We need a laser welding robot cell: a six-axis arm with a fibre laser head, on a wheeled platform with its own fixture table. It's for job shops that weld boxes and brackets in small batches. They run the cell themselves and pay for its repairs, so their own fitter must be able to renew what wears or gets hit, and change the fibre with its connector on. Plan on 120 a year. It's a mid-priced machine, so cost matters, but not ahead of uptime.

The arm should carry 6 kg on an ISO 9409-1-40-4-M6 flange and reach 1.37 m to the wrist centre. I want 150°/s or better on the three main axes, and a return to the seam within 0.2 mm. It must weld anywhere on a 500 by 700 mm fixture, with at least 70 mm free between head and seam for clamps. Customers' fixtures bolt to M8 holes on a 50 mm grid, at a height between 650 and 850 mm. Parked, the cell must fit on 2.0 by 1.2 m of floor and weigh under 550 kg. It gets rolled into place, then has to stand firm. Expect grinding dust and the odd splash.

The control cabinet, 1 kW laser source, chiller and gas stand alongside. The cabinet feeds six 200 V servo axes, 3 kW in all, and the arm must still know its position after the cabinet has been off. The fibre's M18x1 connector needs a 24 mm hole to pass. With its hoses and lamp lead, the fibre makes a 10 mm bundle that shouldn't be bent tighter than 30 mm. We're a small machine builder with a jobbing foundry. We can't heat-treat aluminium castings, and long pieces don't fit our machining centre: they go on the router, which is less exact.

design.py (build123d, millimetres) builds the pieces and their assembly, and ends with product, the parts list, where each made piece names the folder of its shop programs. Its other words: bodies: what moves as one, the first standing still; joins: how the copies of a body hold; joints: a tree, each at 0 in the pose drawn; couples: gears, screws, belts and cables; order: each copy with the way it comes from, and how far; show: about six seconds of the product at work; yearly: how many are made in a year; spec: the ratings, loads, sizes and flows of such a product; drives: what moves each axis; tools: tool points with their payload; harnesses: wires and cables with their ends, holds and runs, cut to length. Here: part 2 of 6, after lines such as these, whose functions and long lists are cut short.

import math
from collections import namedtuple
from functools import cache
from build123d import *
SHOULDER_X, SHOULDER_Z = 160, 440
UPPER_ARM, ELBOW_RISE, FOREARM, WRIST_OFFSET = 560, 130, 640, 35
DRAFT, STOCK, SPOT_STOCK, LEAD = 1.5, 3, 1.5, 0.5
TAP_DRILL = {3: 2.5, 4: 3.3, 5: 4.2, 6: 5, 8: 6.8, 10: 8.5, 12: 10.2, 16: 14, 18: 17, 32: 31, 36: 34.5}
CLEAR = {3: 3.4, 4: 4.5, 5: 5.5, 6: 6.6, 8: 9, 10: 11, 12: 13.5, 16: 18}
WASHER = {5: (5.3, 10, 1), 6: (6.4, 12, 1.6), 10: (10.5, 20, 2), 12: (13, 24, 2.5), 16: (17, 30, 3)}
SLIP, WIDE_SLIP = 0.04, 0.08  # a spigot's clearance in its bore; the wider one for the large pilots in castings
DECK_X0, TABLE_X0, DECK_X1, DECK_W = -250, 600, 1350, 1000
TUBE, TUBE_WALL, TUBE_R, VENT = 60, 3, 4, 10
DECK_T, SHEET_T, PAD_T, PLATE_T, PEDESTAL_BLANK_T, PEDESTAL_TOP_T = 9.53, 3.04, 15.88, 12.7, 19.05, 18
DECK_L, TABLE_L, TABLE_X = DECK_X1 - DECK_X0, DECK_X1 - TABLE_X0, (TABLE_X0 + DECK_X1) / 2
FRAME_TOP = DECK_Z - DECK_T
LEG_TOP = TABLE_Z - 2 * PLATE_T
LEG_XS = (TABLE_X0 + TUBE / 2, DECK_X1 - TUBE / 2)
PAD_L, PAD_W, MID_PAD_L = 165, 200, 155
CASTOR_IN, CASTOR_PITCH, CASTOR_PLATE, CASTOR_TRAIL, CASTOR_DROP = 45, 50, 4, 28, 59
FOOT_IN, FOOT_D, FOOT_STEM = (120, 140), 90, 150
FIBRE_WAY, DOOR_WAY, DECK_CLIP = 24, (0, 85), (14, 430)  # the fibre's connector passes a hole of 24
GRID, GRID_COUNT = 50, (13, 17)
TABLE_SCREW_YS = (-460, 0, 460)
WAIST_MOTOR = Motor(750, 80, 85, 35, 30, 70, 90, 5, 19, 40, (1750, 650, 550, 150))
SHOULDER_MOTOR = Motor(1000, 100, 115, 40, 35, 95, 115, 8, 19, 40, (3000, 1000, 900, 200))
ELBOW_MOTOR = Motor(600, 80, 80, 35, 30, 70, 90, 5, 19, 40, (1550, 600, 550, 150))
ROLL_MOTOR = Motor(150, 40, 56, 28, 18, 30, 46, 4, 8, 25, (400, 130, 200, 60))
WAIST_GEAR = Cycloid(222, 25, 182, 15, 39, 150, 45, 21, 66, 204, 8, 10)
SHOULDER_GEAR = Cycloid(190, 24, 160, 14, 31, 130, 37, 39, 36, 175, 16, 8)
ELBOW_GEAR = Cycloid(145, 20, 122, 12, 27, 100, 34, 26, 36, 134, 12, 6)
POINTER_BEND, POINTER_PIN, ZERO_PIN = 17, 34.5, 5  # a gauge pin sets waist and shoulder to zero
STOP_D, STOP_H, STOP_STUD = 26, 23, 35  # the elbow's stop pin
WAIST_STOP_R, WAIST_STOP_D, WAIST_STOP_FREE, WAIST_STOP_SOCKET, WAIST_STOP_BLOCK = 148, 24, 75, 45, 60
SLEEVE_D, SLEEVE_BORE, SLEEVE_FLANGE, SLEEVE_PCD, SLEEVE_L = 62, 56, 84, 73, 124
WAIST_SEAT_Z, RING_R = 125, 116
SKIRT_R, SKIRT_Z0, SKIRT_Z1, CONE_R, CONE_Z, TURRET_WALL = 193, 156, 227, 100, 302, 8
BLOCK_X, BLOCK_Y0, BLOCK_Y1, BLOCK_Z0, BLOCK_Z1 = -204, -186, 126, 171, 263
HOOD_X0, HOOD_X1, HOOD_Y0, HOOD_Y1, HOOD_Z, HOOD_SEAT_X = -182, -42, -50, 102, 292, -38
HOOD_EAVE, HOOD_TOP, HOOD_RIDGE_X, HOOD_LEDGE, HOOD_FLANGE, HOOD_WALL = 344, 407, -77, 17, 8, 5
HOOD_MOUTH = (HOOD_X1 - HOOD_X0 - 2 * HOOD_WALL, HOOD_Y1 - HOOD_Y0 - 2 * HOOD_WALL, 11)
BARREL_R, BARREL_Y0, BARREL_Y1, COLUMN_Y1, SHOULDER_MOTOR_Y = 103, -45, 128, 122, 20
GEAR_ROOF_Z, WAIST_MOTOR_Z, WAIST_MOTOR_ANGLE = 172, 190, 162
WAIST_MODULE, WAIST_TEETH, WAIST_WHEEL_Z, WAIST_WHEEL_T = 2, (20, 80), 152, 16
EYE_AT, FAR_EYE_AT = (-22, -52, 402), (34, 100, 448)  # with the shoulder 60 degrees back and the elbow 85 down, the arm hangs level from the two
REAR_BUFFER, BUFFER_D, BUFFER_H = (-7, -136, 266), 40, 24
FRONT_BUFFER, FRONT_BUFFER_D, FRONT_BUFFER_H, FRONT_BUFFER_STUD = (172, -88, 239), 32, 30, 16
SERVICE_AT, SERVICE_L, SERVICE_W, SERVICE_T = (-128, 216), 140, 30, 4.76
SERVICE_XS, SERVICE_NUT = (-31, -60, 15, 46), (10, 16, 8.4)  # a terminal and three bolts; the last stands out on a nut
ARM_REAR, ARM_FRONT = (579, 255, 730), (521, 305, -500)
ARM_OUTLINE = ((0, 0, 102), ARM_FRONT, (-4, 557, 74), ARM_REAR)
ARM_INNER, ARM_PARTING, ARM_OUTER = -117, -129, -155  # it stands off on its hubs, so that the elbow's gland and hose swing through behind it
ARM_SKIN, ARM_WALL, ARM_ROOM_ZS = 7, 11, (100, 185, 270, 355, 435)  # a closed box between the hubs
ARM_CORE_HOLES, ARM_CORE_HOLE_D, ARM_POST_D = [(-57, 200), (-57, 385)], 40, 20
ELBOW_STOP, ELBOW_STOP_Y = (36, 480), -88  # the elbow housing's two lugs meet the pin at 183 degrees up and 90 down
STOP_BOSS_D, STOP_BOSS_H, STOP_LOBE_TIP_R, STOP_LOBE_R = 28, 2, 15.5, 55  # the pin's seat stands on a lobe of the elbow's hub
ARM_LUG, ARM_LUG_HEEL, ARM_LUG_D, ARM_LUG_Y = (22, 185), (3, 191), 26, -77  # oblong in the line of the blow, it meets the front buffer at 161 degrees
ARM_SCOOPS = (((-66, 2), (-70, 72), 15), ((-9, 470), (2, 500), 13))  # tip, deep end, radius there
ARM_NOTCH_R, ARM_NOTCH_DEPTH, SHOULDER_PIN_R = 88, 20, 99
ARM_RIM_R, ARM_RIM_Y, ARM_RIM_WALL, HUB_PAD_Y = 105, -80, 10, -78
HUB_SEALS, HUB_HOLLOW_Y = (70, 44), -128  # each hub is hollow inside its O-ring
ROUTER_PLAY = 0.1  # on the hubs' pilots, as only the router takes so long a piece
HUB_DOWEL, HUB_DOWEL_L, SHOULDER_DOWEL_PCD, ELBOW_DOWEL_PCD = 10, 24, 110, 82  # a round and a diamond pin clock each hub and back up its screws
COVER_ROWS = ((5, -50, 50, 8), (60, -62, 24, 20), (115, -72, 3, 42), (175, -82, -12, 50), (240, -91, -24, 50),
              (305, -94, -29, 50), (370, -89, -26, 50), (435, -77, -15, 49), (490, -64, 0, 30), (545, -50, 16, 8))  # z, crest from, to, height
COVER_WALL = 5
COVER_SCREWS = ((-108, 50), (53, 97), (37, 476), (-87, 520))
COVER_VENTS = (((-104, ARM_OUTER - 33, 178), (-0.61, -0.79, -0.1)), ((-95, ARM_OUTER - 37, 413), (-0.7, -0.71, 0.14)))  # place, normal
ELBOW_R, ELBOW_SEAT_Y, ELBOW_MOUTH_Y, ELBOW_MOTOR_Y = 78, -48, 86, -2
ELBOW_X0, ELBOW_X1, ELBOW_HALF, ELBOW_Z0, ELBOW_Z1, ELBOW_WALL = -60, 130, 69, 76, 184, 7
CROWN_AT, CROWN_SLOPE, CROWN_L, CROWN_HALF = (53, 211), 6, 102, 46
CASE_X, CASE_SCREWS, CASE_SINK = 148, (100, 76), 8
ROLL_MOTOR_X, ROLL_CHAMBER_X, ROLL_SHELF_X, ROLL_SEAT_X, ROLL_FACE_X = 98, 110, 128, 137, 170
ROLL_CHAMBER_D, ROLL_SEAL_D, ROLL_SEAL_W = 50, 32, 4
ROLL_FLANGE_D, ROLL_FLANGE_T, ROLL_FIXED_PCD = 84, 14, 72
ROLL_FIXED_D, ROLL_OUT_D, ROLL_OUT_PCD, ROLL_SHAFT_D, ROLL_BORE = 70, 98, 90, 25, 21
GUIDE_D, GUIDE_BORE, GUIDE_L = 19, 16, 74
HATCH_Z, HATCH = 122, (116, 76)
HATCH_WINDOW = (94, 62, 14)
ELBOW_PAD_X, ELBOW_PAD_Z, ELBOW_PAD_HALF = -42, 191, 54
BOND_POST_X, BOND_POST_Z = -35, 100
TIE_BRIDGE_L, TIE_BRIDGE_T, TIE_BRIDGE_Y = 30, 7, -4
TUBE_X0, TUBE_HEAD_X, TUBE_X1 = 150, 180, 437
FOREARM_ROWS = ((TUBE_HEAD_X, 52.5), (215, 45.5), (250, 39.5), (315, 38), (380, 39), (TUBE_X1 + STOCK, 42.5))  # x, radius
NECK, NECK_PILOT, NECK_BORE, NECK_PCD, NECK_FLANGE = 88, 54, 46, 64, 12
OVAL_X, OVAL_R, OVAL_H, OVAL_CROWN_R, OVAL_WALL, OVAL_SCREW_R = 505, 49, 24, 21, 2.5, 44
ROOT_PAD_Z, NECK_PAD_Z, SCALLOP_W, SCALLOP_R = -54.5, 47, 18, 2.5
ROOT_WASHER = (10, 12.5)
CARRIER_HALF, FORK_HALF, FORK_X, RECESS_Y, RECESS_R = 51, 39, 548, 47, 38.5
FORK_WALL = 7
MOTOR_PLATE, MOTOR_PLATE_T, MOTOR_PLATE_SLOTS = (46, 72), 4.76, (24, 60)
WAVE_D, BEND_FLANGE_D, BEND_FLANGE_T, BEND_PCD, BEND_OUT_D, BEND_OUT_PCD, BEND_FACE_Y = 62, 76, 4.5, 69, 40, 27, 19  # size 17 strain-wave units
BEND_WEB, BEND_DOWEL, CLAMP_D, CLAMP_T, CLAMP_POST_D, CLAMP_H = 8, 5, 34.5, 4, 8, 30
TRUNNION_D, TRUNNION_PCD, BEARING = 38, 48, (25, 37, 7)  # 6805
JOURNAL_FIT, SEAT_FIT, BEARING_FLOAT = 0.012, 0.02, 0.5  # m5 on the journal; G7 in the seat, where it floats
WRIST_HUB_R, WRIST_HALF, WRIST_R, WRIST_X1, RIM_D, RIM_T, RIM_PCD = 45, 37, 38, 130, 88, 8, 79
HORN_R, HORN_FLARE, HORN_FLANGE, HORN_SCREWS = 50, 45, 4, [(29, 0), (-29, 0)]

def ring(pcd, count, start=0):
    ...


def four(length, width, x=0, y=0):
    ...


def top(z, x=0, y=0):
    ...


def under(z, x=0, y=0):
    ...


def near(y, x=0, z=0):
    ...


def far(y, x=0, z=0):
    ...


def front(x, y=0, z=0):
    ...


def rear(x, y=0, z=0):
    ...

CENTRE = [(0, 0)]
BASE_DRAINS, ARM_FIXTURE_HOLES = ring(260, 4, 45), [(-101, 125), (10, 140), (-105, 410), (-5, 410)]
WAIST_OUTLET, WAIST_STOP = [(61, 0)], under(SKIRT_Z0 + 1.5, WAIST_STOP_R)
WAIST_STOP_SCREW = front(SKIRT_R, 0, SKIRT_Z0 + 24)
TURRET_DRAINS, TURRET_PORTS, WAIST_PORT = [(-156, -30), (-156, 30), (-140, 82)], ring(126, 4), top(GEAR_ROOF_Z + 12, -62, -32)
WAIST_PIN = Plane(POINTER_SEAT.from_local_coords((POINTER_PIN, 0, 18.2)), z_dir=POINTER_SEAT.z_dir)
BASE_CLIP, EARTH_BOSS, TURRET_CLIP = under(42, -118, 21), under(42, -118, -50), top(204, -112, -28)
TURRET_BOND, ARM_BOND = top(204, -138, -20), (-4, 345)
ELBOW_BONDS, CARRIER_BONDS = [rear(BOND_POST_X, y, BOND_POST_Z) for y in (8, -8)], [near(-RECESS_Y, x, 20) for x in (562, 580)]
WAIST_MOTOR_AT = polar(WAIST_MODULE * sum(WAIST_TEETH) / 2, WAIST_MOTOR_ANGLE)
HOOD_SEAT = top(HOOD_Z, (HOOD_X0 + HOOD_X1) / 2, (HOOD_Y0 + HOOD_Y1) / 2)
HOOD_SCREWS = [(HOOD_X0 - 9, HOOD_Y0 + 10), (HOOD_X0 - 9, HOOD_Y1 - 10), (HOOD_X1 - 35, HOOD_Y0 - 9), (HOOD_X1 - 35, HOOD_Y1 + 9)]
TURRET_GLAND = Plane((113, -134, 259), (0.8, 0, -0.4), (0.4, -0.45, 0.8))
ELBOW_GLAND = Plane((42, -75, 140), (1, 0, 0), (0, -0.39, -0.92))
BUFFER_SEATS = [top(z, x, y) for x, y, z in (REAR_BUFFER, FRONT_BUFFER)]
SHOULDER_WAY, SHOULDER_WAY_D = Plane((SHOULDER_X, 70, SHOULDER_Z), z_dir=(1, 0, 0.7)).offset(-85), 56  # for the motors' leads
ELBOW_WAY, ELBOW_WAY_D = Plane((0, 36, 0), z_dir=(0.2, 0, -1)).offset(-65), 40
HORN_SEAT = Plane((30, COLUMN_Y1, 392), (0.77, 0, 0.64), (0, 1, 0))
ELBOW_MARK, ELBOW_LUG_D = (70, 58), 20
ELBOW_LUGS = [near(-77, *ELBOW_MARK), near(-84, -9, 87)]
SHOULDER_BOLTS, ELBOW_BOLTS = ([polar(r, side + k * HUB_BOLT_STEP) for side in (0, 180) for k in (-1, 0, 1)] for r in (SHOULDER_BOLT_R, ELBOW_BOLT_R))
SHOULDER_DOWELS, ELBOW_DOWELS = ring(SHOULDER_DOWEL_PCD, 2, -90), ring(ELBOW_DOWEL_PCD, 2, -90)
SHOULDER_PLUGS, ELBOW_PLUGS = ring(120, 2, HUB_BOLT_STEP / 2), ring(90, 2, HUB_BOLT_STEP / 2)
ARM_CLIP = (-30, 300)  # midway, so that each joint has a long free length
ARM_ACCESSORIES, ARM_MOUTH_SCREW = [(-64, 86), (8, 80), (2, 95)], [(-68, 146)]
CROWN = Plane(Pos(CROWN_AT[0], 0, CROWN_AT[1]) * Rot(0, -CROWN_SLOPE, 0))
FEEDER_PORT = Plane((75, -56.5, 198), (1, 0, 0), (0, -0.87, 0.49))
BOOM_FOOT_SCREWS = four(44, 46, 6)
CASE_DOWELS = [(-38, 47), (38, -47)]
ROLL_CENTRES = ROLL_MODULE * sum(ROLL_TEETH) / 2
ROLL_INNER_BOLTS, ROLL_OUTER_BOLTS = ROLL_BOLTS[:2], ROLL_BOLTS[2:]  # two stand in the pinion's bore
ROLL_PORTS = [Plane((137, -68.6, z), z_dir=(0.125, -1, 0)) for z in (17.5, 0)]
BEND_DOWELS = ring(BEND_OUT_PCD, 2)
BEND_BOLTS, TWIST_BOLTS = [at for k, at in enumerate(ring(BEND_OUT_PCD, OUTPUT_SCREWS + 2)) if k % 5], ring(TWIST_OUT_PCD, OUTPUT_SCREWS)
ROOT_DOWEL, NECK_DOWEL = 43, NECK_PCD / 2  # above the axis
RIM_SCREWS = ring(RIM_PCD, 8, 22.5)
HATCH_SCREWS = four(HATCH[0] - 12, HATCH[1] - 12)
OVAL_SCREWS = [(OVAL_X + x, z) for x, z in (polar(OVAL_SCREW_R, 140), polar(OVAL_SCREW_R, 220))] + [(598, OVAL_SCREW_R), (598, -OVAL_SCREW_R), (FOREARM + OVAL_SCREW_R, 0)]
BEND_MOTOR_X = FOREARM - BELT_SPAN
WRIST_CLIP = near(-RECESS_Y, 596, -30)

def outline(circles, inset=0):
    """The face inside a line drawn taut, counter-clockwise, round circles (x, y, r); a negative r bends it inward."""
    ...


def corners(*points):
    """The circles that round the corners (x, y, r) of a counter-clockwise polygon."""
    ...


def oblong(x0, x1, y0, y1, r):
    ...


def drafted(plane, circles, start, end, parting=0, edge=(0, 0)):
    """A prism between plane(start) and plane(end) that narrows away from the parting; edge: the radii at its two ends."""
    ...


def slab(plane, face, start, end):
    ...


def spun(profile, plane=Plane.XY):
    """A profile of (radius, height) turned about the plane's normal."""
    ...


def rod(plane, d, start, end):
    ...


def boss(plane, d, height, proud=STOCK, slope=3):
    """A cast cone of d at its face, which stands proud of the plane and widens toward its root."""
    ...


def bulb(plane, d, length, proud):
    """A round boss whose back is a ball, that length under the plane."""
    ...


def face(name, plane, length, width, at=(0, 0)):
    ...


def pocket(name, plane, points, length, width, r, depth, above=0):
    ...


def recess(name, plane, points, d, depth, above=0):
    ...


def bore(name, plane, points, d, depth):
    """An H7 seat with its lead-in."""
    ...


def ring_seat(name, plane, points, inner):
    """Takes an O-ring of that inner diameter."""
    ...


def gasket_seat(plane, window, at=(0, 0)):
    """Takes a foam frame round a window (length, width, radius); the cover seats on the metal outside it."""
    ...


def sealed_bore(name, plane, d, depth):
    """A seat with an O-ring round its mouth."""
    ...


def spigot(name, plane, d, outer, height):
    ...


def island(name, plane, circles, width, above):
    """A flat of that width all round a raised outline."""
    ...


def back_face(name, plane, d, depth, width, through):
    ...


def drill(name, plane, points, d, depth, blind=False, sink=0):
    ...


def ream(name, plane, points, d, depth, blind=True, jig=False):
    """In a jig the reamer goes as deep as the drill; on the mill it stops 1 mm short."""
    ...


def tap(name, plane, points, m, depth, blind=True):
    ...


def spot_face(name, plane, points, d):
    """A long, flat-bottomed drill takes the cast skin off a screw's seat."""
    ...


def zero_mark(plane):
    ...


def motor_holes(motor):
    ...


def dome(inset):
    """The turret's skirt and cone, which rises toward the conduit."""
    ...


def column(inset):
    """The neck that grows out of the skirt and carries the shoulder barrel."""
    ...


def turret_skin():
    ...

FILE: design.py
@cache
def turret_room():
    wall, axis, half = TURRET_WALL, (SHOULDER_X, SHOULDER_Z), WAIST_STOP_BLOCK / 2
    with BuildPart() as room:
        add(dome(wall))
        add(drafted(near, oblong(BLOCK_X + wall, -30, BLOCK_Z0 + wall, BLOCK_Z1 - wall, 10), BLOCK_Y0 + 14, BLOCK_Y1 - wall))
        add(column(wall))
        add(rod(far(0, *axis), 2 * BARREL_R - 4, -60, 140), mode=Mode.SUBTRACT)
        add(drafted(top, oblong(HOOD_X0 + 3, HOOD_X1 - 3, HOOD_Y0 + 3, HOOD_Y1 - 3, 13), 230, HOOD_Z + 10, 230))
        add(boss(top(GEAR_ROOF_Z + 12), 194, 24, 0, 20), mode=Mode.SUBTRACT)
        add(boss(top(WAIST_MOTOR_Z, *WAIST_MOTOR_AT), 108, 30), mode=Mode.SUBTRACT)
        add([boss(TURRET_CLIP, 22, 42), boss(TURRET_BOND, 16, 42)], mode=Mode.SUBTRACT)
        add(drafted(top, oblong(WAIST_STOP_R - half, SKIRT_R + 10, -half, half, 16), SKIRT_Z0, SKIRT_Z0 + WAIST_STOP_BLOCK, SKIRT_Z0), mode=Mode.SUBTRACT)  # socket of the waist's stop
        add(boss(near(SHOULDER_MOTOR_Y + STOCK, *axis), 2 * BARREL_R - 26, 110, 0, DRAFT))
        add(rod(SHOULDER_WAY, SHOULDER_WAY_D, -40, 15))
    return room.part


@cache
def turret_gear_rooms():
    """The grease chambers of waist and shoulder."""
    with BuildPart() as waist:
        add(boss(top(GEAR_ROOF_Z - STOCK), 170, 50, 0, DRAFT))
        add(boss(top(GEAR_ROOF_Z + 12), 58, 20, 0, DRAFT))
        add(boss(under(WAIST_WHEEL_Z - 7, *WAIST_MOTOR_AT), 49, WAIST_MOTOR_Z + STOCK - WAIST_WHEEL_Z + 7, 0, DRAFT))
    return waist.part, boss(far(-2, SHOULDER_X, SHOULDER_Z), 148, 50, 0)


def make_turret():
    shoulder, motor = near(BARREL_Y0, SHOULDER_X, SHOULDER_Z), far(SHOULDER_MOTOR_Y, SHOULDER_X, SHOULDER_Z)
    seat, service = top(WAIST_MOTOR_Z, *WAIST_MOTOR_AT), near(BLOCK_Y0, *SERVICE_AT)
    with BuildPart() as turret:
        add(turret_skin())
        add([turret_room(), *turret_gear_rooms()], mode=Mode.SUBTRACT)
        drill("drain holes", under(SKIRT_Z0), [(x, -y) for x, y in TURRET_DRAINS], 9, 20)
        tap("grease ports", motor.offset(STOCK), TURRET_PORTS, 6, SHOULDER_MOTOR_Y + STOCK + 2, blind=False)
        tap("grease ports", WAIST_PORT, CENTRE, 6, 12 + STOCK, blind=False)
        face("waist reducer face", under(WAIST_SEAT_Z), 2 * RING_R + 4, 2 * RING_R + 4)
        bore("waist reducer pilot", under(WAIST_SEAT_Z), CENTRE, WAIST_GEAR.pilot, WAIST_GEAR.pilot_l + 1)
        tap("waist reducer screws", under(WAIST_SEAT_Z), ring(WAIST_GEAR.pcd, WAIST_GEAR.count), WAIST_GEAR.screw, 18)
        recess("seal face", under(GEAR_ROOF_Z), CENTRE, 168, 0, STOCK + 1)
        bore("seal seat", under(GEAR_ROOF_Z), CENTRE, 80, 8)
        recess("way for the sleeve", under(GEAR_ROOF_Z + 8), CENTRE, SLEEVE_D + 4, 5)
        pocket("spot face for the stop", WAIST_STOP, CENTRE, WAIST_STOP_D + 4, WAIST_STOP_D + 4, 6.5, 0, STOCK)
        ream("socket of the stop", WAIST_STOP, CENTRE, WAIST_STOP_D, WAIST_STOP_SOCKET)
        drill("way to the stop's set screw", WAIST_STOP_SCREW, CENTRE, CLEAR[8], 14, blind=True)
        tap("stop's set screw", WAIST_STOP_SCREW.offset(-14), CENTRE, 8, 21, blind=False)
        drill("zero pin holes", WAIST_PIN, CENTRE, ZERO_PIN, 8, blind=True)
        recess("shoulder reducer face", shoulder, CENTRE, 2 * BARREL_R + 2, 0, STOCK + 1)
        bore("shoulder reducer pilot", shoulder, CENTRE, SHOULDER_GEAR.pilot, SHOULDER_GEAR.pilot_l + 1)
        tap("shoulder reducer screws", shoulder, ring(SHOULDER_GEAR.pcd, SHOULDER_GEAR.count), SHOULDER_GEAR.screw, 18)
        ream("zero pin holes", shoulder, [(0, -SHOULDER_PIN_R)], ZERO_PIN, 6)
        pocket("service plate seat", service, CENTRE, SERVICE_L + 8, SERVICE_W + 8, 10, 0, 2)
        tap("service plate bolts", service, [(x, 0) for x in SERVICE_XS], 10, 15, blind=False)
        tap("accessory bolts", service.offset(1), [(50, 26), (66, 26)], 6, 10)
        pocket("shoulder motor seat", motor, CENTRE, SHOULDER_MOTOR.size + 4, SHOULDER_MOTOR.size + 4, 10, 0, STOCK + 1)
        sealed_bore("shoulder motor pilot", motor, SHOULDER_MOTOR.pilot, SHOULDER_MOTOR_Y + 3)
        tap("shoulder motor screws", motor, motor_holes(SHOULDER_MOTOR), SHOULDER_MOTOR.screw, 16)
        pocket("hood seat", top(HOOD_Z), [(HOOD_SEAT_X - 84, (HOOD_Y0 + HOOD_Y1) / 2)], 168, HOOD_Y1 - HOOD_Y0 + 60, 10, 0, 2 * STOCK)
        gasket_seat(HOOD_SEAT, HOOD_MOUTH)
        tap("hood screws", top(HOOD_Z), HOOD_SCREWS, 5, 10)
        pocket("waist motor seat", seat, CENTRE, WAIST_MOTOR.size + 3, WAIST_MOTOR.size + 3, 10, 0, STOCK + 1)
        sealed_bore("waist motor pilot", seat, WAIST_MOTOR.pilot, 4)
        tap("waist motor screws", seat, motor_holes(WAIST_MOTOR), WAIST_MOTOR.screw, 13)
        recess("clip seat", TURRET_CLIP, CENTRE, 26, 0, STOCK + 1)
        tap("clip screw", TURRET_CLIP, CENTRE, 5, 11)
        recess("earth seat", TURRET_BOND, CENTRE, 24, 0, STOCK + 1)
        tap("earth screw", TURRET_BOND, CENTRE, 4, 9)
        for (x, y, z), d, above in ((EYE_AT, 46, 15), (FAR_EYE_AT, 30, 6)):
            recess("eye seat", top(z), [(x, y)], d, 0, above)
            tap("lifting eye", top(z), [(x, y)], 10, 20 if y < 0 else 32, blind=y < 0)
        drill("way for the fibre", HORN_SEAT, CENTRE, FIBRE_WAY, TURRET_WALL + 1)
        tap("horn screws", HORN_SEAT, HORN_SCREWS, 5, TURRET_WALL + 2, blind=False)
        recess("buffer seat", BUFFER_SEATS[0], CENTRE, BUFFER_D + 2, 0, 16)
        recess("front buffer seat", BUFFER_SEATS[1], CENTRE, FRONT_BUFFER_D + 2, 0, 12)
        tap("buffer stud", BUFFER_SEATS[0], CENTRE, 8, 14, blind=False)
        tap("front buffer stud", BUFFER_SEATS[1], CENTRE, 12, FRONT_BUFFER_STUD + 2)
        tap("gland thread", TURRET_GLAND, CENTRE, 36, 38, blind=False)
    return turret.part


def hood_body(inset):
    with BuildPart() as body:
        add(drafted(top, oblong(HOOD_X0 + inset, HOOD_X1 - inset, HOOD_Y0 + inset, HOOD_Y1 - inset, 16 - inset), HOOD_Z - STOCK, HOOD_TOP + 5, HOOD_Z - STOCK))
        roof = corners((HOOD_X0 - 30, 250, 9), (0, 250, 9), (0, HOOD_TOP, 9), (HOOD_RIDGE_X, HOOD_TOP, 25), (HOOD_X0 - 30, HOOD_EAVE - 18, 9))
        add(slab(Plane.XZ, outline(roof, inset), -150, 150), mode=Mode.INTERSECT)
        fillet([e for e in body.edges() if e.bounding_box().min.Z > HOOD_Z + 20], 9 - inset)
    return body.part


@cache
def hood_skin():
    with BuildPart() as skin:
        add(hood_body(0))
        add(drafted(top, oblong(HOOD_X0 - HOOD_LEDGE, HOOD_X1 - 2, HOOD_Y0 - HOOD_LEDGE, HOOD_Y1 + HOOD_LEDGE, 8), HOOD_Z - STOCK, HOOD_Z + HOOD_FLANGE + SPOT_STOCK, HOOD_Z - STOCK, (0, 2)))
    return skin.part


def make_hood():
    with BuildPart() as hood:
        add(hood_skin())
        add(hood_body(HOOD_WALL), mode=Mode.SUBTRACT)
        face("joint face", under(HOOD_Z, (HOOD_X0 + HOOD_X1) / 2, (HOOD_Y0 + HOOD_Y1) / 2), 184, 196)
        drill("screw holes", under(HOOD_Z), [(x, -y) for x, y in HOOD_SCREWS], CLEAR[5], HOOD_FLANGE + SPOT_STOCK)
        spot_face("screw seats", top(HOOD_Z + HOOD_FLANGE), HOOD_SCREWS, 11)
    return hood.part


def arm_edges(z):
    """Where the upper arm's rear and front edges lie at height z."""
    hub_x, _, hub_r = min(ARM_OUTLINE[::2], key=lambda hub: abs(hub[1] - z))
    return [min(x - math.sqrt(r * r - (z - centre) ** 2), hub_x + hub_r) for x, centre, r in (ARM_REAR, ARM_FRONT)]


@cache
def upper_arm_skin():
    skirt, inside, stand_off = ARM_RIM_Y - ARM_PARTING, ARM_RIM_R - ARM_RIM_WALL - 1, HUB_PAD_Y - ARM_INNER + 4
    with BuildPart() as skin:
        add(drafted(near, ARM_OUTLINE, ARM_OUTER - STOCK, ARM_INNER, ARM_PARTING, (9, 4)))
        add(spun([(0, -5), (ARM_RIM_R - 2, -5), (ARM_RIM_R, 0), (ARM_RIM_R - 1.5, skirt - 2), (ARM_RIM_R - 3, skirt), (inside + 1, skirt), (inside, skirt - 2), (inside - 1, 16), (inside - 4, 13), (0, 13)], far(ARM_PARTING)))
        add(boss(far(HUB_PAD_Y), SHOULDER_GEAR.carrier + 18, stand_off, slope=2))
        add(boss(far(HUB_PAD_Y, 0, UPPER_ARM), ELBOW_GEAR.carrier + 14, stand_off, slope=2))
        add(drafted(near, ((*ELBOW_STOP, STOP_LOBE_TIP_R), (0, UPPER_ARM, STOP_LOBE_R)), ARM_PARTING, ELBOW_STOP_Y - STOP_BOSS_H, ARM_PARTING))
        add([boss(near(HUB_HOLLOW_Y, 0, z), seal - 9, HUB_PAD_Y - HUB_HOLLOW_Y + 2 * STOCK, 0) for z, seal in zip((0, UPPER_ARM), HUB_SEALS)], mode=Mode.SUBTRACT)
        add(drafted(near, corners((-114, 190, 9), (-28, 200, 9), (-36, 322, 9), (-122, 312, 9)), ARM_INNER - 1, ARM_INNER + 2, ARM_PARTING))  # pad for the warning plate
        add([drafted(near, oblong(-44, -4, 108, 128, 5), ARM_INNER - 1, ARM_INNER + 2, ARM_PARTING), boss(far(ARM_INNER + 4, -76, 92), 18, 6, 0, 10)])  # pad and boss beside the shoulder
        add(boss(far(ELBOW_STOP_Y, *ELBOW_STOP), STOP_BOSS_D, STOP_BOSS_H + 1, slope=2))
        add(drafted(near, [(*at, ARM_LUG_D / 2) for at in (ARM_LUG, ARM_LUG_HEEL)], ARM_PARTING + 2, ARM_LUG_Y, ARM_PARTING))
        add([boss(far(ARM_OUTER + 6, x, z), 13, 10, 0, 10) for x, z in ARM_FIXTURE_HOLES], mode=Mode.SUBTRACT)
        for tip, end, r in ARM_SCOOPS:
            along = Vector(end[0] - tip[0], 0, end[1] - tip[1])
            add(spun([(0, 0), (4, 1), (r, along.length), (0, along.length + 3)], Plane((tip[0], ARM_OUTER - STOCK - 1, tip[1]), (0, -1, 0), along)), mode=Mode.SUBTRACT)
    return skin.part


@cache
def upper_arm_room():
    sides = [(arm_edges(z)[1] - ARM_WALL, z, 14) for z in ARM_ROOM_ZS] + [(arm_edges(z)[0] + ARM_WALL, z, 14) for z in ARM_ROOM_ZS[::-1]]
    with BuildPart() as room:
        add(drafted(near, corners(*sides), ARM_OUTER + ARM_SKIN, ARM_INNER - ARM_SKIN, ARM_OUTER, (4, 4)))
        add([rod(far(ARM_OUTER, x, z), ARM_POST_D, 0, ARM_INNER - ARM_OUTER) for x, z in (*ARM_FIXTURE_HOLES, ARM_CLIP, ARM_BOND)], mode=Mode.SUBTRACT)
        add(slab(near(ARM_INNER), outline([(*at, ARM_POST_D / 2) for at in (ARM_LUG, ARM_LUG_HEEL)]), 0, ARM_INNER - ARM_OUTER), mode=Mode.SUBTRACT)  # post behind the lug
        add([rod(far(ARM_OUTER, x, z), ARM_CORE_HOLE_D, -STOCK, ARM_SKIN + 1) for x, z in ARM_CORE_HOLES])
    return room.part


def hub_sink(m):
    """The depth of the counterbore for a hub screw and its washer."""
    return m + 1 + WASHER[m][2]


def make_upper_arm():
    with BuildPart() as arm:
        add(upper_arm_skin())
        add(upper_arm_room(), mode=Mode.SUBTRACT)
        drill("fixture holes", far(ARM_INNER), [(x, -z) for x, z in ARM_FIXTURE_HOLES], CLEAR[8], ARM_INNER - ARM_OUTER + STOCK)
        face("outer face", near(ARM_OUTER), 270, 750, (-24, 264))
        for name, z, gear, bolts, plugs, dowels, m in (("shoulder", 0, SHOULDER_GEAR, SHOULDER_BOLTS, SHOULDER_PLUGS, SHOULDER_DOWELS, 12), ("elbow", UPPER_ARM, ELBOW_GEAR, ELBOW_BOLTS, ELBOW_PLUGS, ELBOW_DOWELS, 10)):
            outside, floor = near(ARM_OUTER, 0, z), far(HUB_PAD_Y - 4, 0, z)
            recess("counterbores", outside, bolts, WASHER[m][1] + 1, hub_sink(m))
            drill("hub screw holes", outside.offset(-hub_sink(m)), bolts, CLEAR[m], HUB_PAD_Y - ARM_OUTER - hub_sink(m))
            tap("grease plugs", outside, plugs, 6, 10)
            drill("grease ways and knock-out hole", outside, [*plugs, dowels[0]], 4, 40)
            drill("grease ways and knock-out hole", floor, [(x, -y) for x, y in (*plugs, dowels[0])], 4, HUB_PAD_Y - ARM_OUTER - 40)
            recess(f"{name} hub pad", floor.offset(4), CENTRE, gear.carrier + 24, 0, STOCK + 1)
            bore(f"{name} carrier pilot", floor.offset(4), CENTRE, gear.carrier + ROUTER_PLAY, 4)
            ring_seat(f"{name} carrier", floor, CENTRE, HUB_SEALS[name == "elbow"])
            ring_seat(f"{name} grease ways", floor, [(x, -y) for x, y in plugs], 4)
            ream(f"{name} dowel holes", floor, dowels, HUB_DOWEL, HUB_DOWEL_L / 2 + 1, jig=True)
        recess("elbow stop pad", far(ELBOW_STOP_Y, *ELBOW_STOP), CENTRE, STOP_BOSS_D + 4, 0, STOCK + 1)
        tap("elbow stop pin", far(ELBOW_STOP_Y, *ELBOW_STOP), CENTRE, 16, STOP_STUD + 3)
        pocket("zero notch", near(ARM_OUTER), [(0, -ARM_NOTCH_R - 13)], 14, 26, 5, ARM_NOTCH_DEPTH)
        ream("shoulder zero pin hole", far(ARM_RIM_Y), [(0, SHOULDER_PIN_R)], ZERO_PIN, ARM_RIM_Y - ARM_OUTER - ARM_NOTCH_DEPTH + 1, blind=False)
        zero_mark(Plane((56.5, ARM_PARTING, UPPER_ARM + 47), z_dir=(ELBOW_MARK[0], 0, ELBOW_MARK[1])).offset(-4))
        tap("cover and clip screws", near(ARM_OUTER), [*COVER_SCREWS, ARM_CLIP], 5, 13)
        tap("accessory holes", near(ARM_OUTER), ARM_ACCESSORIES, 4, 8)
        tap("accessory screw", near(ARM_OUTER), ARM_MOUTH_SCREW, 4, ARM_SKIN, blind=False)
        tap("earth screw", near(ARM_OUTER), [ARM_BOND], 4, 9)
    return arm.part


def cover_ridge(wall):
    """The raised back that roofs the harness."""
    sections = []
    for z, x0, x1, height in COVER_ROWS:
        a, b = arm_edges(z)
        a, b, sole, crest = a + 5 + 1.6 * wall, b - 5 - 1.6 * wall, ARM_OUTER + STOCK + wall, ARM_OUTER - height + wall
        sections.append(Wire.make_polygon([(a, sole, z), (a + 1, ARM_OUTER - 5 + 0.6 * wall, z), (x0 + wall / 2, crest, z), (x1 - wall / 2, crest, z), (b - 1, ARM_OUTER - 5 + 0.6 * wall, z), (b, sole, z)]))
    return Solid.make_loft(sections)


def cover_mouths():
    """Where the two conduits dive under the cover."""
    mouths = (corners((-62, -30, 5), (150, -30, 5), (22, 74, 40), (-6, 163, 24), (-76, 156, 24), (-94, 96, 40)),
              corners((-58, 590, 5), (-76, 492, 60), (-66, 436, 20), (-12, 436, 20), (24, 492, 60), (62, 590, 5)))
    return [drafted(near, mouth, ARM_OUTER - 60, ARM_OUTER + 10, ARM_OUTER - 60) for mouth in mouths]


@cache
def arm_cover_skin():
    with BuildPart() as skin:
        add(cover_ridge(0))
        add([boss(far(ARM_OUTER - COVER_WALL - SPOT_STOCK, x, z), 17, 40, 0, 6) for x, z in COVER_SCREWS], mode=Mode.SUBTRACT)
        add(cover_mouths(), mode=Mode.SUBTRACT)
    return skin.part


@cache
def arm_cover_room():
    horns = [slab(end, Face.make_rect(400, 400), 0, 60) for end in (under(COVER_SCREWS[0][1]), top(COVER_SCREWS[-1][1]))]  # their tips are solid
    return cover_ridge(COVER_WALL) - [*horns, *(boss(far(ARM_OUTER, x, z), 26, 50, 12) for x, z in COVER_SCREWS)]


def make_arm_cover():
    with BuildPart() as cover:
        add(arm_cover_skin())
        add(arm_cover_room(), mode=Mode.SUBTRACT)
        face("rear rim", far(ARM_OUTER, -95, 275), 126, 560)
        face("front rim", far(ARM_OUTER, 42, 275), 126, 560)
        drill("screw holes", near(ARM_OUTER - COVER_WALL - SPOT_STOCK), COVER_SCREWS, CLEAR[5], COVER_WALL + SPOT_STOCK + 2 * STOCK)
        for name, side in (("rear seats", -1), ("front seats", 1)):
            recess(name, near(ARM_OUTER - COVER_WALL), [(x, z) for x, z in COVER_SCREWS if side * x > 0], 12, 0, SPOT_STOCK + 1)
        for at, normal in COVER_VENTS:
            drill("vents", Plane(at, z_dir=normal).offset(2), CENTRE, 4, COVER_WALL + 6)
    return cover.part


def keeled(x0, x1, half):
    """An oblong whose ends draw away from the parting at y = 0."""
    return corners((x0, -half, 14), (x1, -half, 14), (x1 + 2, 0, 40), (x1, half, 14), (x0, half, 14), (x0 - 2.5, 0, 40))


def elbow_crown(inset):
    """The hipped roof that carries the boom."""
    eaves = top(ELBOW_Z1 - 6 - inset) * outline(keeled(-38, ELBOW_X1 - 2, ELBOW_HALF - 2), inset).outer_wire()
    ridge = CROWN.offset(-inset - 8 if inset else STOCK) * outline(keeled(-CROWN_L / 2, CROWN_L / 2, CROWN_HALF), inset / 2).outer_wire()
    return Solid.make_loft([eaves, ridge], ruled=True)

@cache
def elbow_housing_skin():
    x0, x1 = ELBOW_X0 - STOCK - 1, ELBOW_X1 + STOCK + 2
    side = corners((x0, 20, 9), (ELBOW_R - 4, -10, 9), (ELBOW_R - 2, ELBOW_Z0 - 2, 44), (x1, ELBOW_Z0 - 2, 7), (x1, ELBOW_Z1 + 2, 7), (x0, ELBOW_Z1, 26))
    with BuildPart() as skin:
        add(drafted(near, side, -ELBOW_HALF, ELBOW_HALF, edge=(4, 4)))
        add(slab(Plane((0, -ELBOW_HALF, 120), (1, 0, 0), (0, -1, -0.2)), Face.make_rect(400, 400), 0, 50), mode=Mode.SUBTRACT)  # facet toward the reducer
        add(elbow_crown(0))
        add(spun([(0, ELBOW_SEAT_Y - STOCK), (ELBOW_R - 1, ELBOW_SEAT_Y - STOCK), (ELBOW_R + 1, 0), (ELBOW_R - 1, ELBOW_MOUTH_Y - 2), (ELBOW_R - 3, ELBOW_MOUTH_Y), (0, ELBOW_MOUTH_Y)], far(0)))
        add(bulb(ELBOW_GLAND, 52, 15, 2) & slab(near(-60), Face.make_rect(400, 400), 0, 60))
        add([boss(near(-ELBOW_HALF, -40, 104), 18, 10, 0, 10), *(boss(lug, ELBOW_LUG_D, 26, 0) for lug in ELBOW_LUGS)])
        add([drafted(near, oblong(x - 6, x + 6, 92, 150, 5), ELBOW_HALF - 2, ELBOW_HALF + 6, ELBOW_HALF - 2, (0, 3)) for x in (-5, 85)])  # pads for a wire feeder
        add(drafted(near, oblong(ELBOW_PAD_X, ELBOW_PAD_X + 26, ELBOW_PAD_Z - 14, ELBOW_PAD_Z, 3), -ELBOW_PAD_HALF, ELBOW_PAD_HALF))  # step behind the crown
    return skin.part


@cache
def elbow_housing_room():
    wall, (length, width, r) = ELBOW_WALL, HATCH_WINDOW
    with BuildPart() as room:
        add(drafted(near, oblong(ELBOW_X0 + 11, ELBOW_X1 - 18, ELBOW_Z0 + wall, ELBOW_Z1 - wall, 16), wall + 7 - ELBOW_HALF, ELBOW_HALF - wall, edge=(5, 5)))
        add(elbow_crown(wall) & slab(front(0), Face.make_rect(200, 500), -60, ELBOW_X1 - 20))
        add(drafted(near, oblong(ELBOW_X0 + 7, ELBOW_R - 10, 30, 100, 6), -44, 56) - rod(far(0), 2 * ELBOW_R - 4, -60, 60))
        add([rod(ELBOW_GLAND, 47, -13, 10), rod(ELBOW_GLAND, 66, -6, 40)], mode=Mode.SUBTRACT)
        add(bulb(Plane(ELBOW_GLAND.offset(-21).origin, z_dir=(0, 1, 0)), 30, 2, 30))  # way from the gland
        add(drafted(near, oblong(BOND_POST_X - STOCK, BOND_POST_X + 15, 55, BOND_POST_Z + 8, 3), -15, 15), mode=Mode.SUBTRACT)  # post for the earth lugs
        add(slab(front(0, 0, ELBOW_RISE), outline(oblong(-56, 56, -41, 41, 40)), ELBOW_X1 - 30, ELBOW_X1 + 10))
        add(slab(front(0, 0, HATCH_Z), outline(oblong(-length / 2, length / 2, -width / 2, width / 2, r)), ELBOW_X0 - 10, ELBOW_X0 + 25))
        add(boss(near(ELBOW_MOTOR_Y + STOCK), 2 * ELBOW_R - 20, 90, 0, DRAFT))
        add([boss(far(-20), 110, 50, 0), boss(far(5), ELBOW_MOTOR.pilot - 10, 30, 0)])  # grease chamber
        add(rod(ELBOW_WAY, ELBOW_WAY_D, -35, 10))
        bridge = outline(oblong(-TIE_BRIDGE_L / 2, TIE_BRIDGE_L / 2, ELBOW_Z0 - 8, ELBOW_RISE + 3, 3)) - outline(oblong(-8, 8, ELBOW_RISE - 18, ELBOW_RISE - 3, 3))
        add(slab(near(TIE_BRIDGE_Y), bridge, 0, TIE_BRIDGE_T), mode=Mode.SUBTRACT)  # the forearm's harness is tied to it
    return room.part


def make_elbow_housing():
    seat, motor, joint, hatch = near(ELBOW_SEAT_Y), far(ELBOW_MOTOR_Y), front(ELBOW_X1, 0, ELBOW_RISE), rear(ELBOW_X0, 0, HATCH_Z)
    with BuildPart() as housing:
        add(elbow_housing_skin())
        add(elbow_housing_room(), mode=Mode.SUBTRACT)
        recess("reducer face", seat, CENTRE, ELBOW_GEAR.d + 3, 0, 14)
        bore("reducer pilot", seat, CENTRE, ELBOW_GEAR.pilot, ELBOW_GEAR.pilot_l + 1)
        tap("reducer screws", seat, ring(ELBOW_GEAR.pcd, ELBOW_GEAR.count), ELBOW_GEAR.screw, 17)
        # With the elbow at zero, the arm's stop pin is unscrewed past the barrel through this notch
        recess("way for the stop pin", seat, [(ELBOW_STOP[0], ELBOW_STOP[1] - UPPER_ARM)], STOP_D + 3, ELBOW_STOP_Y + STOP_H + STOP_STUD + 3 - ELBOW_SEAT_Y, STOCK + 1)
        tap("accessory hole", near(-ELBOW_HALF), [(-40, 104)], 5, 8)
        tap("zero mark hole", ELBOW_LUGS[0], CENTRE, 5, 8)
        recess("motor seat", motor, CENTRE, 116, 0, STOCK + 1)
        sealed_bore("motor pilot", motor, ELBOW_MOTOR.pilot, 19)
        tap("motor screws", motor, motor_holes(ELBOW_MOTOR), ELBOW_MOTOR.screw, 13)
        face("gear case face", joint, 2 * ELBOW_HALF + 4, 120)
        recess("room for the gear case", joint, CENTRE, ROLL_FLANGE_D + 4, ELBOW_X1 - ROLL_MOTOR_X + 2)
        pocket("room for the gear case", joint, [(ROLL_CENTRES + 3, 0)], 44, 54, 10, ELBOW_X1 - ROLL_MOTOR_X + 2)
        tap("gear case screws", joint, four(*CASE_SCREWS), 6, 15.5)
        ream("dowel holes", joint, CASE_DOWELS, 5, 8)
        pocket("hatch seat", hatch, CENTRE, HATCH[0] + 44, HATCH[1] + 60, 10, 0, STOCK + 2)
        gasket_seat(hatch, HATCH_WINDOW)
        pocket("earth seat", rear(BOND_POST_X, 0, BOND_POST_Z + 1), CENTRE, 44, 17, 5, 0, STOCK + 1)
        tap("hatch screws", hatch, HATCH_SCREWS, 4, 7.5)
        for lug in ELBOW_BONDS:
            tap("earth screw", lug, CENTRE, 4, 9)
        face("boom pad", CROWN, 120, 2 * CROWN_HALF + 14)
        tap("boom foot screws", CROWN, BOOM_FOOT_SCREWS, 5, 10.5)
        recess("gland seat", ELBOW_GLAND, CENTRE, 55, 0, 40)
        recess("way for the harness", ELBOW_GLAND, CENTRE, TAP_DRILL[36], 20)
        tap("gland thread", ELBOW_GLAND, CENTRE, 36, 14)
        drill("port for a wire feeder's cable", FEEDER_PORT.offset(1), CENTRE, 18, 22)
        tap("feeder cable clip", FEEDER_PORT.offset(1), [(-38, -6)], 4, 6)
    return housing.part


def roll_boss(grow=0):
    """The back of the gear case: round the reducer's screws, and out to the motor."""
    return [(0, 0, ROLL_FLANGE_D / 2 + grow), *((ROLL_CENTRES + 15, z, 6 + grow) for z in (-16, 16))]


@cache
def roll_case_skin():
    half = (ELBOW_Z1 - ELBOW_Z0) / 2
    rim = corners((-ELBOW_HALF + 9, -half, 9), (ELBOW_HALF, -half, 9), (ELBOW_HALF, half, 9), (-ELBOW_HALF, half, 9), (-ELBOW_HALF, -10, 40))
    with BuildPart() as skin:
        for x, inset in ((ELBOW_X1 - STOCK, 0), (CASE_X - 8, 0.5), (CASE_X + STOCK, 7)):
            with BuildSketch(front(x)):
                add(outline(rim, inset))
        loft(ruled=True)
        add(drafted(front, roll_boss(), ROLL_MOTOR_X - STOCK, ELBOW_X1, ELBOW_X1))
    return skin.part


def make_roll_case():
    motor = rear(ROLL_MOTOR_X, ROLL_CENTRES)
    with BuildPart() as case:
        add(roll_case_skin())
        face("front face", front(CASE_X), 2 * ELBOW_HALF, 112)
        bore("reducer seat", front(CASE_X), CENTRE, ROLL_FLANGE_D, CASE_X - ROLL_SEAT_X)
        recess("wheel chamber", front(ROLL_SEAT_X), CENTRE, ROLL_CHAMBER_D, ROLL_SEAT_X - ROLL_CHAMBER_X)
        ring_seat("wheel chamber", front(ROLL_SEAT_X), CENTRE, ROLL_CHAMBER_D)
        ring_seat("inner screws", front(ROLL_SEAT_X), ROLL_INNER_BOLTS, 6)
        bore("seal seat", front(ROLL_CHAMBER_X), CENTRE, ROLL_SEAL_D, ROLL_SEAL_W)
        ream("guide tube seat", front(ROLL_CHAMBER_X - ROLL_SEAL_W), CENTRE, GUIDE_D, ROLL_CHAMBER_X - ROLL_SEAL_W - ROLL_MOTOR_X + STOCK, blind=False)
        recess("counterbores", front(CASE_X), four(*CASE_SCREWS), WASHER[6][1] + 1, CASE_SINK)
        drill("screw holes", front(CASE_X - CASE_SINK), four(*CASE_SCREWS), CLEAR[6], CASE_X - CASE_SINK - ELBOW_X1 + STOCK)
        face("motor face", rear(ROLL_MOTOR_X), 124, ROLL_FLANGE_D)
        island("joint face", rear(ELBOW_X1), roll_boss(1), 48, STOCK + 1)
        sealed_bore("motor pilot", motor, ROLL_MOTOR.pilot, ROLL_SHELF_X - ROLL_MOTOR_X)
        tap("motor screws", motor, motor_holes(ROLL_MOTOR), 4, 8.5)
        drill("reducer screw holes", rear(ROLL_MOTOR_X), ROLL_OUTER_BOLTS, CLEAR[5], ROLL_SEAT_X - ROLL_MOTOR_X)
        drill("inner screw holes", rear(ROLL_SHELF_X), ROLL_INNER_BOLTS, CLEAR[5], ROLL_SEAT_X - ROLL_SHELF_X)
        ream("dowel holes", rear(ELBOW_X1), [(x, -y) for x, y in CASE_DOWELS], 5, 7)
        for port in ROLL_PORTS:
            tap("grease plug", port.offset(0.5), CENTRE, 5, 7.5)
            drill("grease way", port, CENTRE, TAP_DRILL[5], 23.5, blind=True)
            drill("grease way", port.offset(-22), CENTRE, 3, 32)
        zero_mark(under(0.5 - (ELBOW_Z1 - ELBOW_Z0) / 2, CASE_X - 10))
    return case.part


@cache
def forearm_tube_skin():
    with BuildPart() as skin:
        with BuildSketch():
            with BuildLine():
                Spline(*FOREARM_ROWS, tangents=[(1, -0.05), (1, 0.05)])
                Polyline(FOREARM_ROWS[-1], (TUBE_X1 + STOCK, 0), (TUBE_X0 - STOCK, 0), (TUBE_X0 - STOCK, FOREARM_ROWS[0][1]), FOREARM_ROWS[0])
            make_face()
        revolve(axis=Axis.X)
        add(drafted(top, oblong(TUBE_X0 - 2, TUBE_HEAD_X + 4, -8, 8, 3), ROOT_PAD_Z, ROOT_PAD_Z + 8, ROOT_PAD_Z + 8))  # pad for the zero mark
    return skin.part


def forearm_tube_room():
    return spun([(0, TUBE_X0 - 10), (45, TUBE_X0 - 10), (45, ROLL_FACE_X - STOCK), (31, ROLL_FACE_X - STOCK), (32, 250), (32, TUBE_X1 - 36), (24, TUBE_X1 - 18), (24, TUBE_X1 + 10), (0, TUBE_X1 + 10)], front(0))


def make_forearm_tube():
    with BuildPart() as tube:
        add(forearm_tube_skin())
        add(forearm_tube_room(), mode=Mode.SUBTRACT)
        face("root face", rear(TUBE_X0), 112, 112)
        bore("reducer seat", rear(TUBE_X0), CENTRE, ROLL_OUT_D, ROLL_FACE_X - TUBE_X0)
        drill("screw holes", rear(ROLL_FACE_X), ring(ROLL_OUT_PCD, 4, 45), CLEAR[5], TUBE_HEAD_X - ROLL_FACE_X + 1)
        ream("dowel hole", rear(ROLL_FACE_X, 0, ROOT_DOWEL), CENTRE, 4, 6)
        face("tip face", front(TUBE_X1), 90, 90)
        bore("carrier pilot", front(TUBE_X1), CENTRE, NECK_PILOT, 8)
        tap("carrier screws", front(TUBE_X1), ring(NECK_PCD, 4, 45), 5, 14.5)
        ream("dowel hole", front(TUBE_X1, 0, NECK_DOWEL), CENTRE, 4, 5)
        zero_mark(under(ROOT_PAD_Z, TUBE_X0 + 4))
        for y, z in ring(ROLL_OUT_PCD - ROOT_WASHER[0] - 0.5, 4, 45):
            pocket("screw scallop", Plane((TUBE_HEAD_X, y, z), (1, 0, 0), (0, y, z)), [(36, 0)], 72, SCALLOP_W, SCALLOP_R, 0, 14)
    return tube.part


@cache
def wrist_carrier_skin():
    with BuildPart() as skin:
        add(drafted(near, [(OVAL_X, 0, OVAL_R + 1.5), (FOREARM, 0, OVAL_R + 1.5)], -CARRIER_HALF - STOCK, CARRIER_HALF + STOCK))
        for x, h, r in ((TUBE_X1 - 4 - STOCK, NECK / 2 - 1.5, 41), (TUBE_X1 + 3, NECK / 2 - 1.5, 41), (TUBE_X1 + 13, NECK / 2, 20), (OVAL_X - 8, NECK / 2, 20)):
            with BuildSketch(front(x)):
                add(outline(corners((-h, -h, r), (0, -h - 1, 20), (h, -h, r), (h, h, r), (0, h + 1, 20), (-h, h, r))))
        loft(ruled=True)
        add(drafted(near, oblong(TUBE_X1 + 5, OVAL_X, -NECK_PAD_Z, NECK_PAD_Z, 3), -12, 12))  # ribs over and under the neck
    return skin.part


@cache
def wrist_carrier_room():
    with BuildPart() as room:
        add(slab(Plane.XZ, outline(corners((468, -39, 30), (FORK_X - FORK_WALL, -39, 6), (FORK_X - FORK_WALL, 39, 6), (468, 39, 30))), 3 - FORK_HALF, FORK_HALF - 3))
        add(slab(Plane.XZ, outline(oblong(474, FORK_X - 8, -24, 24, 5)), -CARRIER_HALF - 10, CARRIER_HALF + 10))
        add(spun([(0, TUBE_X1 - 20), (20, TUBE_X1 - 20), (20, TUBE_X1 + NECK_FLANGE + STOCK), (38, TUBE_X1 + NECK_FLANGE + STOCK), (38, TUBE_X1 + 30), (35.5, OVAL_X), (0, OVAL_X)], front(0)))
    return room.part


def fork_gap():
    relief = corners((FORK_X + 3, 20, 3), (FORK_X + 20, 20, 3), (FORK_X + 20, 69, 3), (FORK_X - 15, 69, 3))  # for the wrist's raised back
    return slab(Plane.XY, outline(oblong(FORK_X, FOREARM + 80, -FORK_HALF, FORK_HALF, 5)), -70, 70) + slab(Plane.XZ, outline(relief), -24, 24)


def make_wrist_carrier():
    neck, middle = rear(TUBE_X1 - 4), [((OVAL_X + FOREARM) / 2, 0)]
    with BuildPart() as carrier:
        add(wrist_carrier_skin())
        add([wrist_carrier_room(), fork_gap()], mode=Mode.SUBTRACT)
        for side in (far(CARRIER_HALF), near(-CARRIER_HALF)):
            face("cover face", side, FOREARM - OVAL_X + 2 * OVAL_R + 6, 2 * OVAL_R + 6, middle[0])
            pocket("drive recess", side, middle, FOREARM - OVAL_X + 2 * RECESS_R, 2 * RECESS_R, RECESS_R, CARRIER_HALF - RECESS_Y)
            tap("cover screws", side, OVAL_SCREWS, 4, 8)
        bore("reducer seat", far(RECESS_Y, FOREARM), CENTRE, WAVE_D, RECESS_Y - FORK_HALF + 1)
        tap("reducer screws", far(RECESS_Y, FOREARM), ring(BEND_PCD, 8, 22.5), 3, RECESS_Y - FORK_HALF, blind=False)
        tap("motor plate screws", far(RECESS_Y, BEND_MOTOR_X), four(*MOTOR_PLATE_SLOTS), 4, RECESS_Y - FORK_HALF + 3, blind=False)
        bore("trunnion seat", near(-RECESS_Y, FOREARM), CENTRE, TRUNNION_D, RECESS_Y - FORK_HALF + 1)
        tap("trunnion screws", near(-RECESS_Y, FOREARM), ring(TRUNNION_PCD, 4, 45), 4, RECESS_Y - FORK_HALF, blind=False)
        tap("clip screw", WRIST_CLIP, CENTRE, 5, RECESS_Y - FORK_HALF, blind=False)
        for lug in CARRIER_BONDS:
            tap("earth screw", lug, CENTRE, 4, RECESS_Y - FORK_HALF, blind=False)
        face("neck", neck, NECK + 2, NECK + 2)
        spigot("neck pilot", rear(TUBE_X1), NECK_PILOT - WIDE_SLIP, NECK + 4, 4)
        bore("harness way", neck, CENTRE, NECK_BORE, NECK_FLANGE + 8)
        back_face("seat of the neck screws", rear(TUBE_X1), NECK_PCD + WASHER[5][1] + 1.5, NECK_FLANGE, 6, NECK_BORE)
        drill("neck screw holes", rear(TUBE_X1), ring(NECK_PCD, 4, 45), CLEAR[5], NECK_FLANGE + STOCK)
        tap("driver holes", front(FORK_X), ring(NECK_PCD, 4, 45), 12, FORK_WALL, blind=False)
        ream("dowel hole", rear(TUBE_X1, 0, NECK_DOWEL), CENTRE, 4, 6)
        tap("accessory holes", far(NECK / 2, TUBE_X1 + 16), [(0, -23), (0, 23)], 4, 6)
        zero_mark(under(-OVAL_R - 0.4, FOREARM, -FORK_HALF - 4))
    return carrier.part


@cache
def wrist_body_skin():
    axis, z0, z1 = front(0, 0, WRIST_OFFSET), WRIST_OFFSET - WRIST_R + 3, WRIST_OFFSET + WRIST_R - 6
    shank = corners((40, -40, 5), (66, z0, 25), (WRIST_X1 - 5, z0, 14), (WRIST_X1 - 5, z1, 14), (32, z1, 30), (0, 45, 5))[1:5]
    with BuildPart() as skin:
        add(drafted(near, [(0, 0, WRIST_HUB_R), *shank], -WRIST_HALF, WRIST_HALF, edge=(9, 9)))
        add(spun([(0, 58), (WRIST_R - 8, 58), (WRIST_R - 2, 72), (WRIST_R - 2, 106), (WRIST_R + 1, 112), (WRIST_R + 1, WRIST_X1 - RIM_T - 6), (RIM_D / 2, WRIST_X1 - RIM_T - 4), (RIM_D / 2, WRIST_X1 + STOCK), (0, WRIST_X1 + STOCK)], axis))
        add(drafted(near, oblong(38, 116, z1 - 20, WRIST_OFFSET + WRIST_R + 1, 7), -20, 20, edge=(4, 4)))  # raised back
        add([boss(near(-WRIST_HALF, 84, WRIST_OFFSET), 26, 3, 1, 30), boss(far(WRIST_HALF, 84, WRIST_OFFSET), 26, 3, 1, 30)])
    return skin.part


@cache
def wrist_body_room():
    axis = front(0, 0, WRIST_OFFSET)
    with BuildPart() as room:
        add(drafted(near, [(0, 0, 34), (40, WRIST_OFFSET, 22)], -26, 8, edge=(4, 0)))
        add(slab(axis, outline(oblong(-23, 23, -23, 23, 9)), 35, 70))
        add(spun([(0, 60), (22, 60), (29, 74), (29, WRIST_X1 + 10), (0, WRIST_X1 + 10)], axis))
        add(boss(far(-20), 26, 25, 0))
    return room.part


def make_wrist_body():
    joint = front(WRIST_X1, 0, WRIST_OFFSET)
    with BuildPart() as body:
        add(wrist_body_skin())
        add(wrist_body_room(), mode=Mode.SUBTRACT)
        recess("room for the reducer", far(WRIST_HALF), CENTRE, WAVE_D + 3, WRIST_HALF - BEND_FACE_Y - 2)
        bore("output pilot", far(BEND_FACE_Y + 2), CENTRE, BEND_OUT_D, 2)
        drill("output screw holes", far(BEND_FACE_Y), BEND_BOLTS, CLEAR[4], BEND_WEB + STOCK)
        ream("output dowel holes", far(BEND_FACE_Y), BEND_DOWELS, BEND_DOWEL, BEND_WEB + STOCK, blind=False)
        bore("bearing seat", near(-WRIST_HALF), CENTRE, BEARING[1] + SEAT_FIT, BEARING[2] + 1 + BEARING_FLOAT)
        recess("seat of the output screws", near(BEARING[2] + 1 - WRIST_HALF), CENTRE, CLAMP_D + 0.5, WRIST_HALF - BEARING[2] - 1 + BEND_FACE_Y - BEND_WEB)
        face("joint face", joint, RIM_D + 4, RIM_D + 4)
        bore("housing pilot", joint, CENTRE, WAVE_D, 4)
        tap("housing screws", joint, RIM_SCREWS, 3, 9)
        ream("dowel hole", joint, [(-RIM_PCD / 2, 0)], 4, 5)
        zero_mark(under(0.7 - WRIST_HUB_R, 0, 11 - WRIST_HALF))
    return body.part


# ---- Stand
def square_tube(length, mitred=False):
    """Along x, with a vent for welding in its +y wall; a mitred one is short on that side."""
    with BuildPart() as tube:
        with BuildSketch(Plane.YZ):
            RectangleRounded(TUBE, TUBE, TUBE_R)
            RectangleRounded(TUBE - 2 * TUBE_WALL, TUBE - 2 * TUBE_WALL, TUBE_R - TUBE_WALL, mode=Mode.SUBTRACT)
        extrude(amount=length / 2, both=True)
        for side in (-1, 1) * mitred:
            split(bisect_by=Plane((side * (length - TUBE) / 2, 0, 0), z_dir=(side, 1, 0)), keep=Keep.BOTTOM)
        drill("vent", far(TUBE / 2), CENTRE, VENT, TUBE_WALL)
    return tube.part


def make_long_rail():
    return square_tube(DECK_L, mitred=True)


def make_end_rail():
    return square_tube(DECK_W, mitred=True)


def make_cross_rail():
    return square_tube(DECK_W - 2 * TUBE)


def make_table_rail():
    return square_tube(TABLE_L - 2 * TUBE)


def make_table_leg():
    return square_tube(LEG_TOP - FRAME_TOP)


def plate(length, width, thickness, r=2, at=(0, 0)):
    """Adds a flat plate on z = 0 to the part being built."""
    with BuildSketch() as blank:
        with Locations(at):
            RectangleRounded(length, width, r) if r else Rectangle(length, width)
    extrude(blank.sketch, thickness)


def plain_plate(length, width, thickness, r=2):
    with BuildPart() as piece:
        plate(length, width, thickness, r)
    return piece.part


def make_deck():
    with BuildPart() as deck:
        plate(TABLE_X0 - DECK_X0, DECK_W, DECK_T)
        tap("fibre clip screw", top(DECK_T, -(DECK_X0 + TABLE_X0) / 2), [DECK_CLIP], 5, DECK_T, blind=False)
    return deck.part


def make_shelf():
    with BuildPart() as shelf:
        with BuildSketch():
            Rectangle(TABLE_L, DECK_W)
            with Locations(four(TABLE_L, DECK_W)):
                RectangleRounded(2 * TUBE + 1, 2 * TUBE + 1, TUBE_R, mode=Mode.SUBTRACT)
        extrude(amount=SHEET_T)
    return shelf.part


def make_corner_pad():
    with BuildPart() as pad:
        plate(PAD_L, PAD_W, PAD_T, 4, (PAD_L / 2, PAD_W / 2))
        tap("castor screws", top(PAD_T), four(CASTOR_PITCH, CASTOR_PITCH, CASTOR_IN, CASTOR_IN), 8, PAD_T, blind=False)
        tap("levelling foot", top(PAD_T), [FOOT_IN], 16, PAD_T, blind=False)
    return pad.part


def make_middle_pad():
    return plain_plate(MID_PAD_L, TUBE, PAD_T, 4)


def make_end_seat():
    with BuildPart() as seat:
        plate(TUBE, DECK_W, PLATE_T)
        tap("table screws", top(PLATE_T), [(0, y) for y in TABLE_SCREW_YS], 8, PLATE_T, blind=False)
    return seat.part


def make_side_seat():
    return plain_plate(TABLE_L - 2 * TUBE, TUBE, PLATE_T, 0)


def make_table_plate():
    with BuildPart() as table:
        plate(TABLE_L, DECK_W, PLATE_T)
        drill("fixing holes", top(PLATE_T), [(x - TABLE_X, y) for x in LEG_XS for y in TABLE_SCREW_YS], CLEAR[8], PLATE_T, sink=18)
        tap("fixture grid", top(PLATE_T), [tuple(p.position)[:2] for p in GridLocations(GRID, GRID, *GRID_COUNT).local_locations], 8, PLATE_T, blind=False)
    return table.part
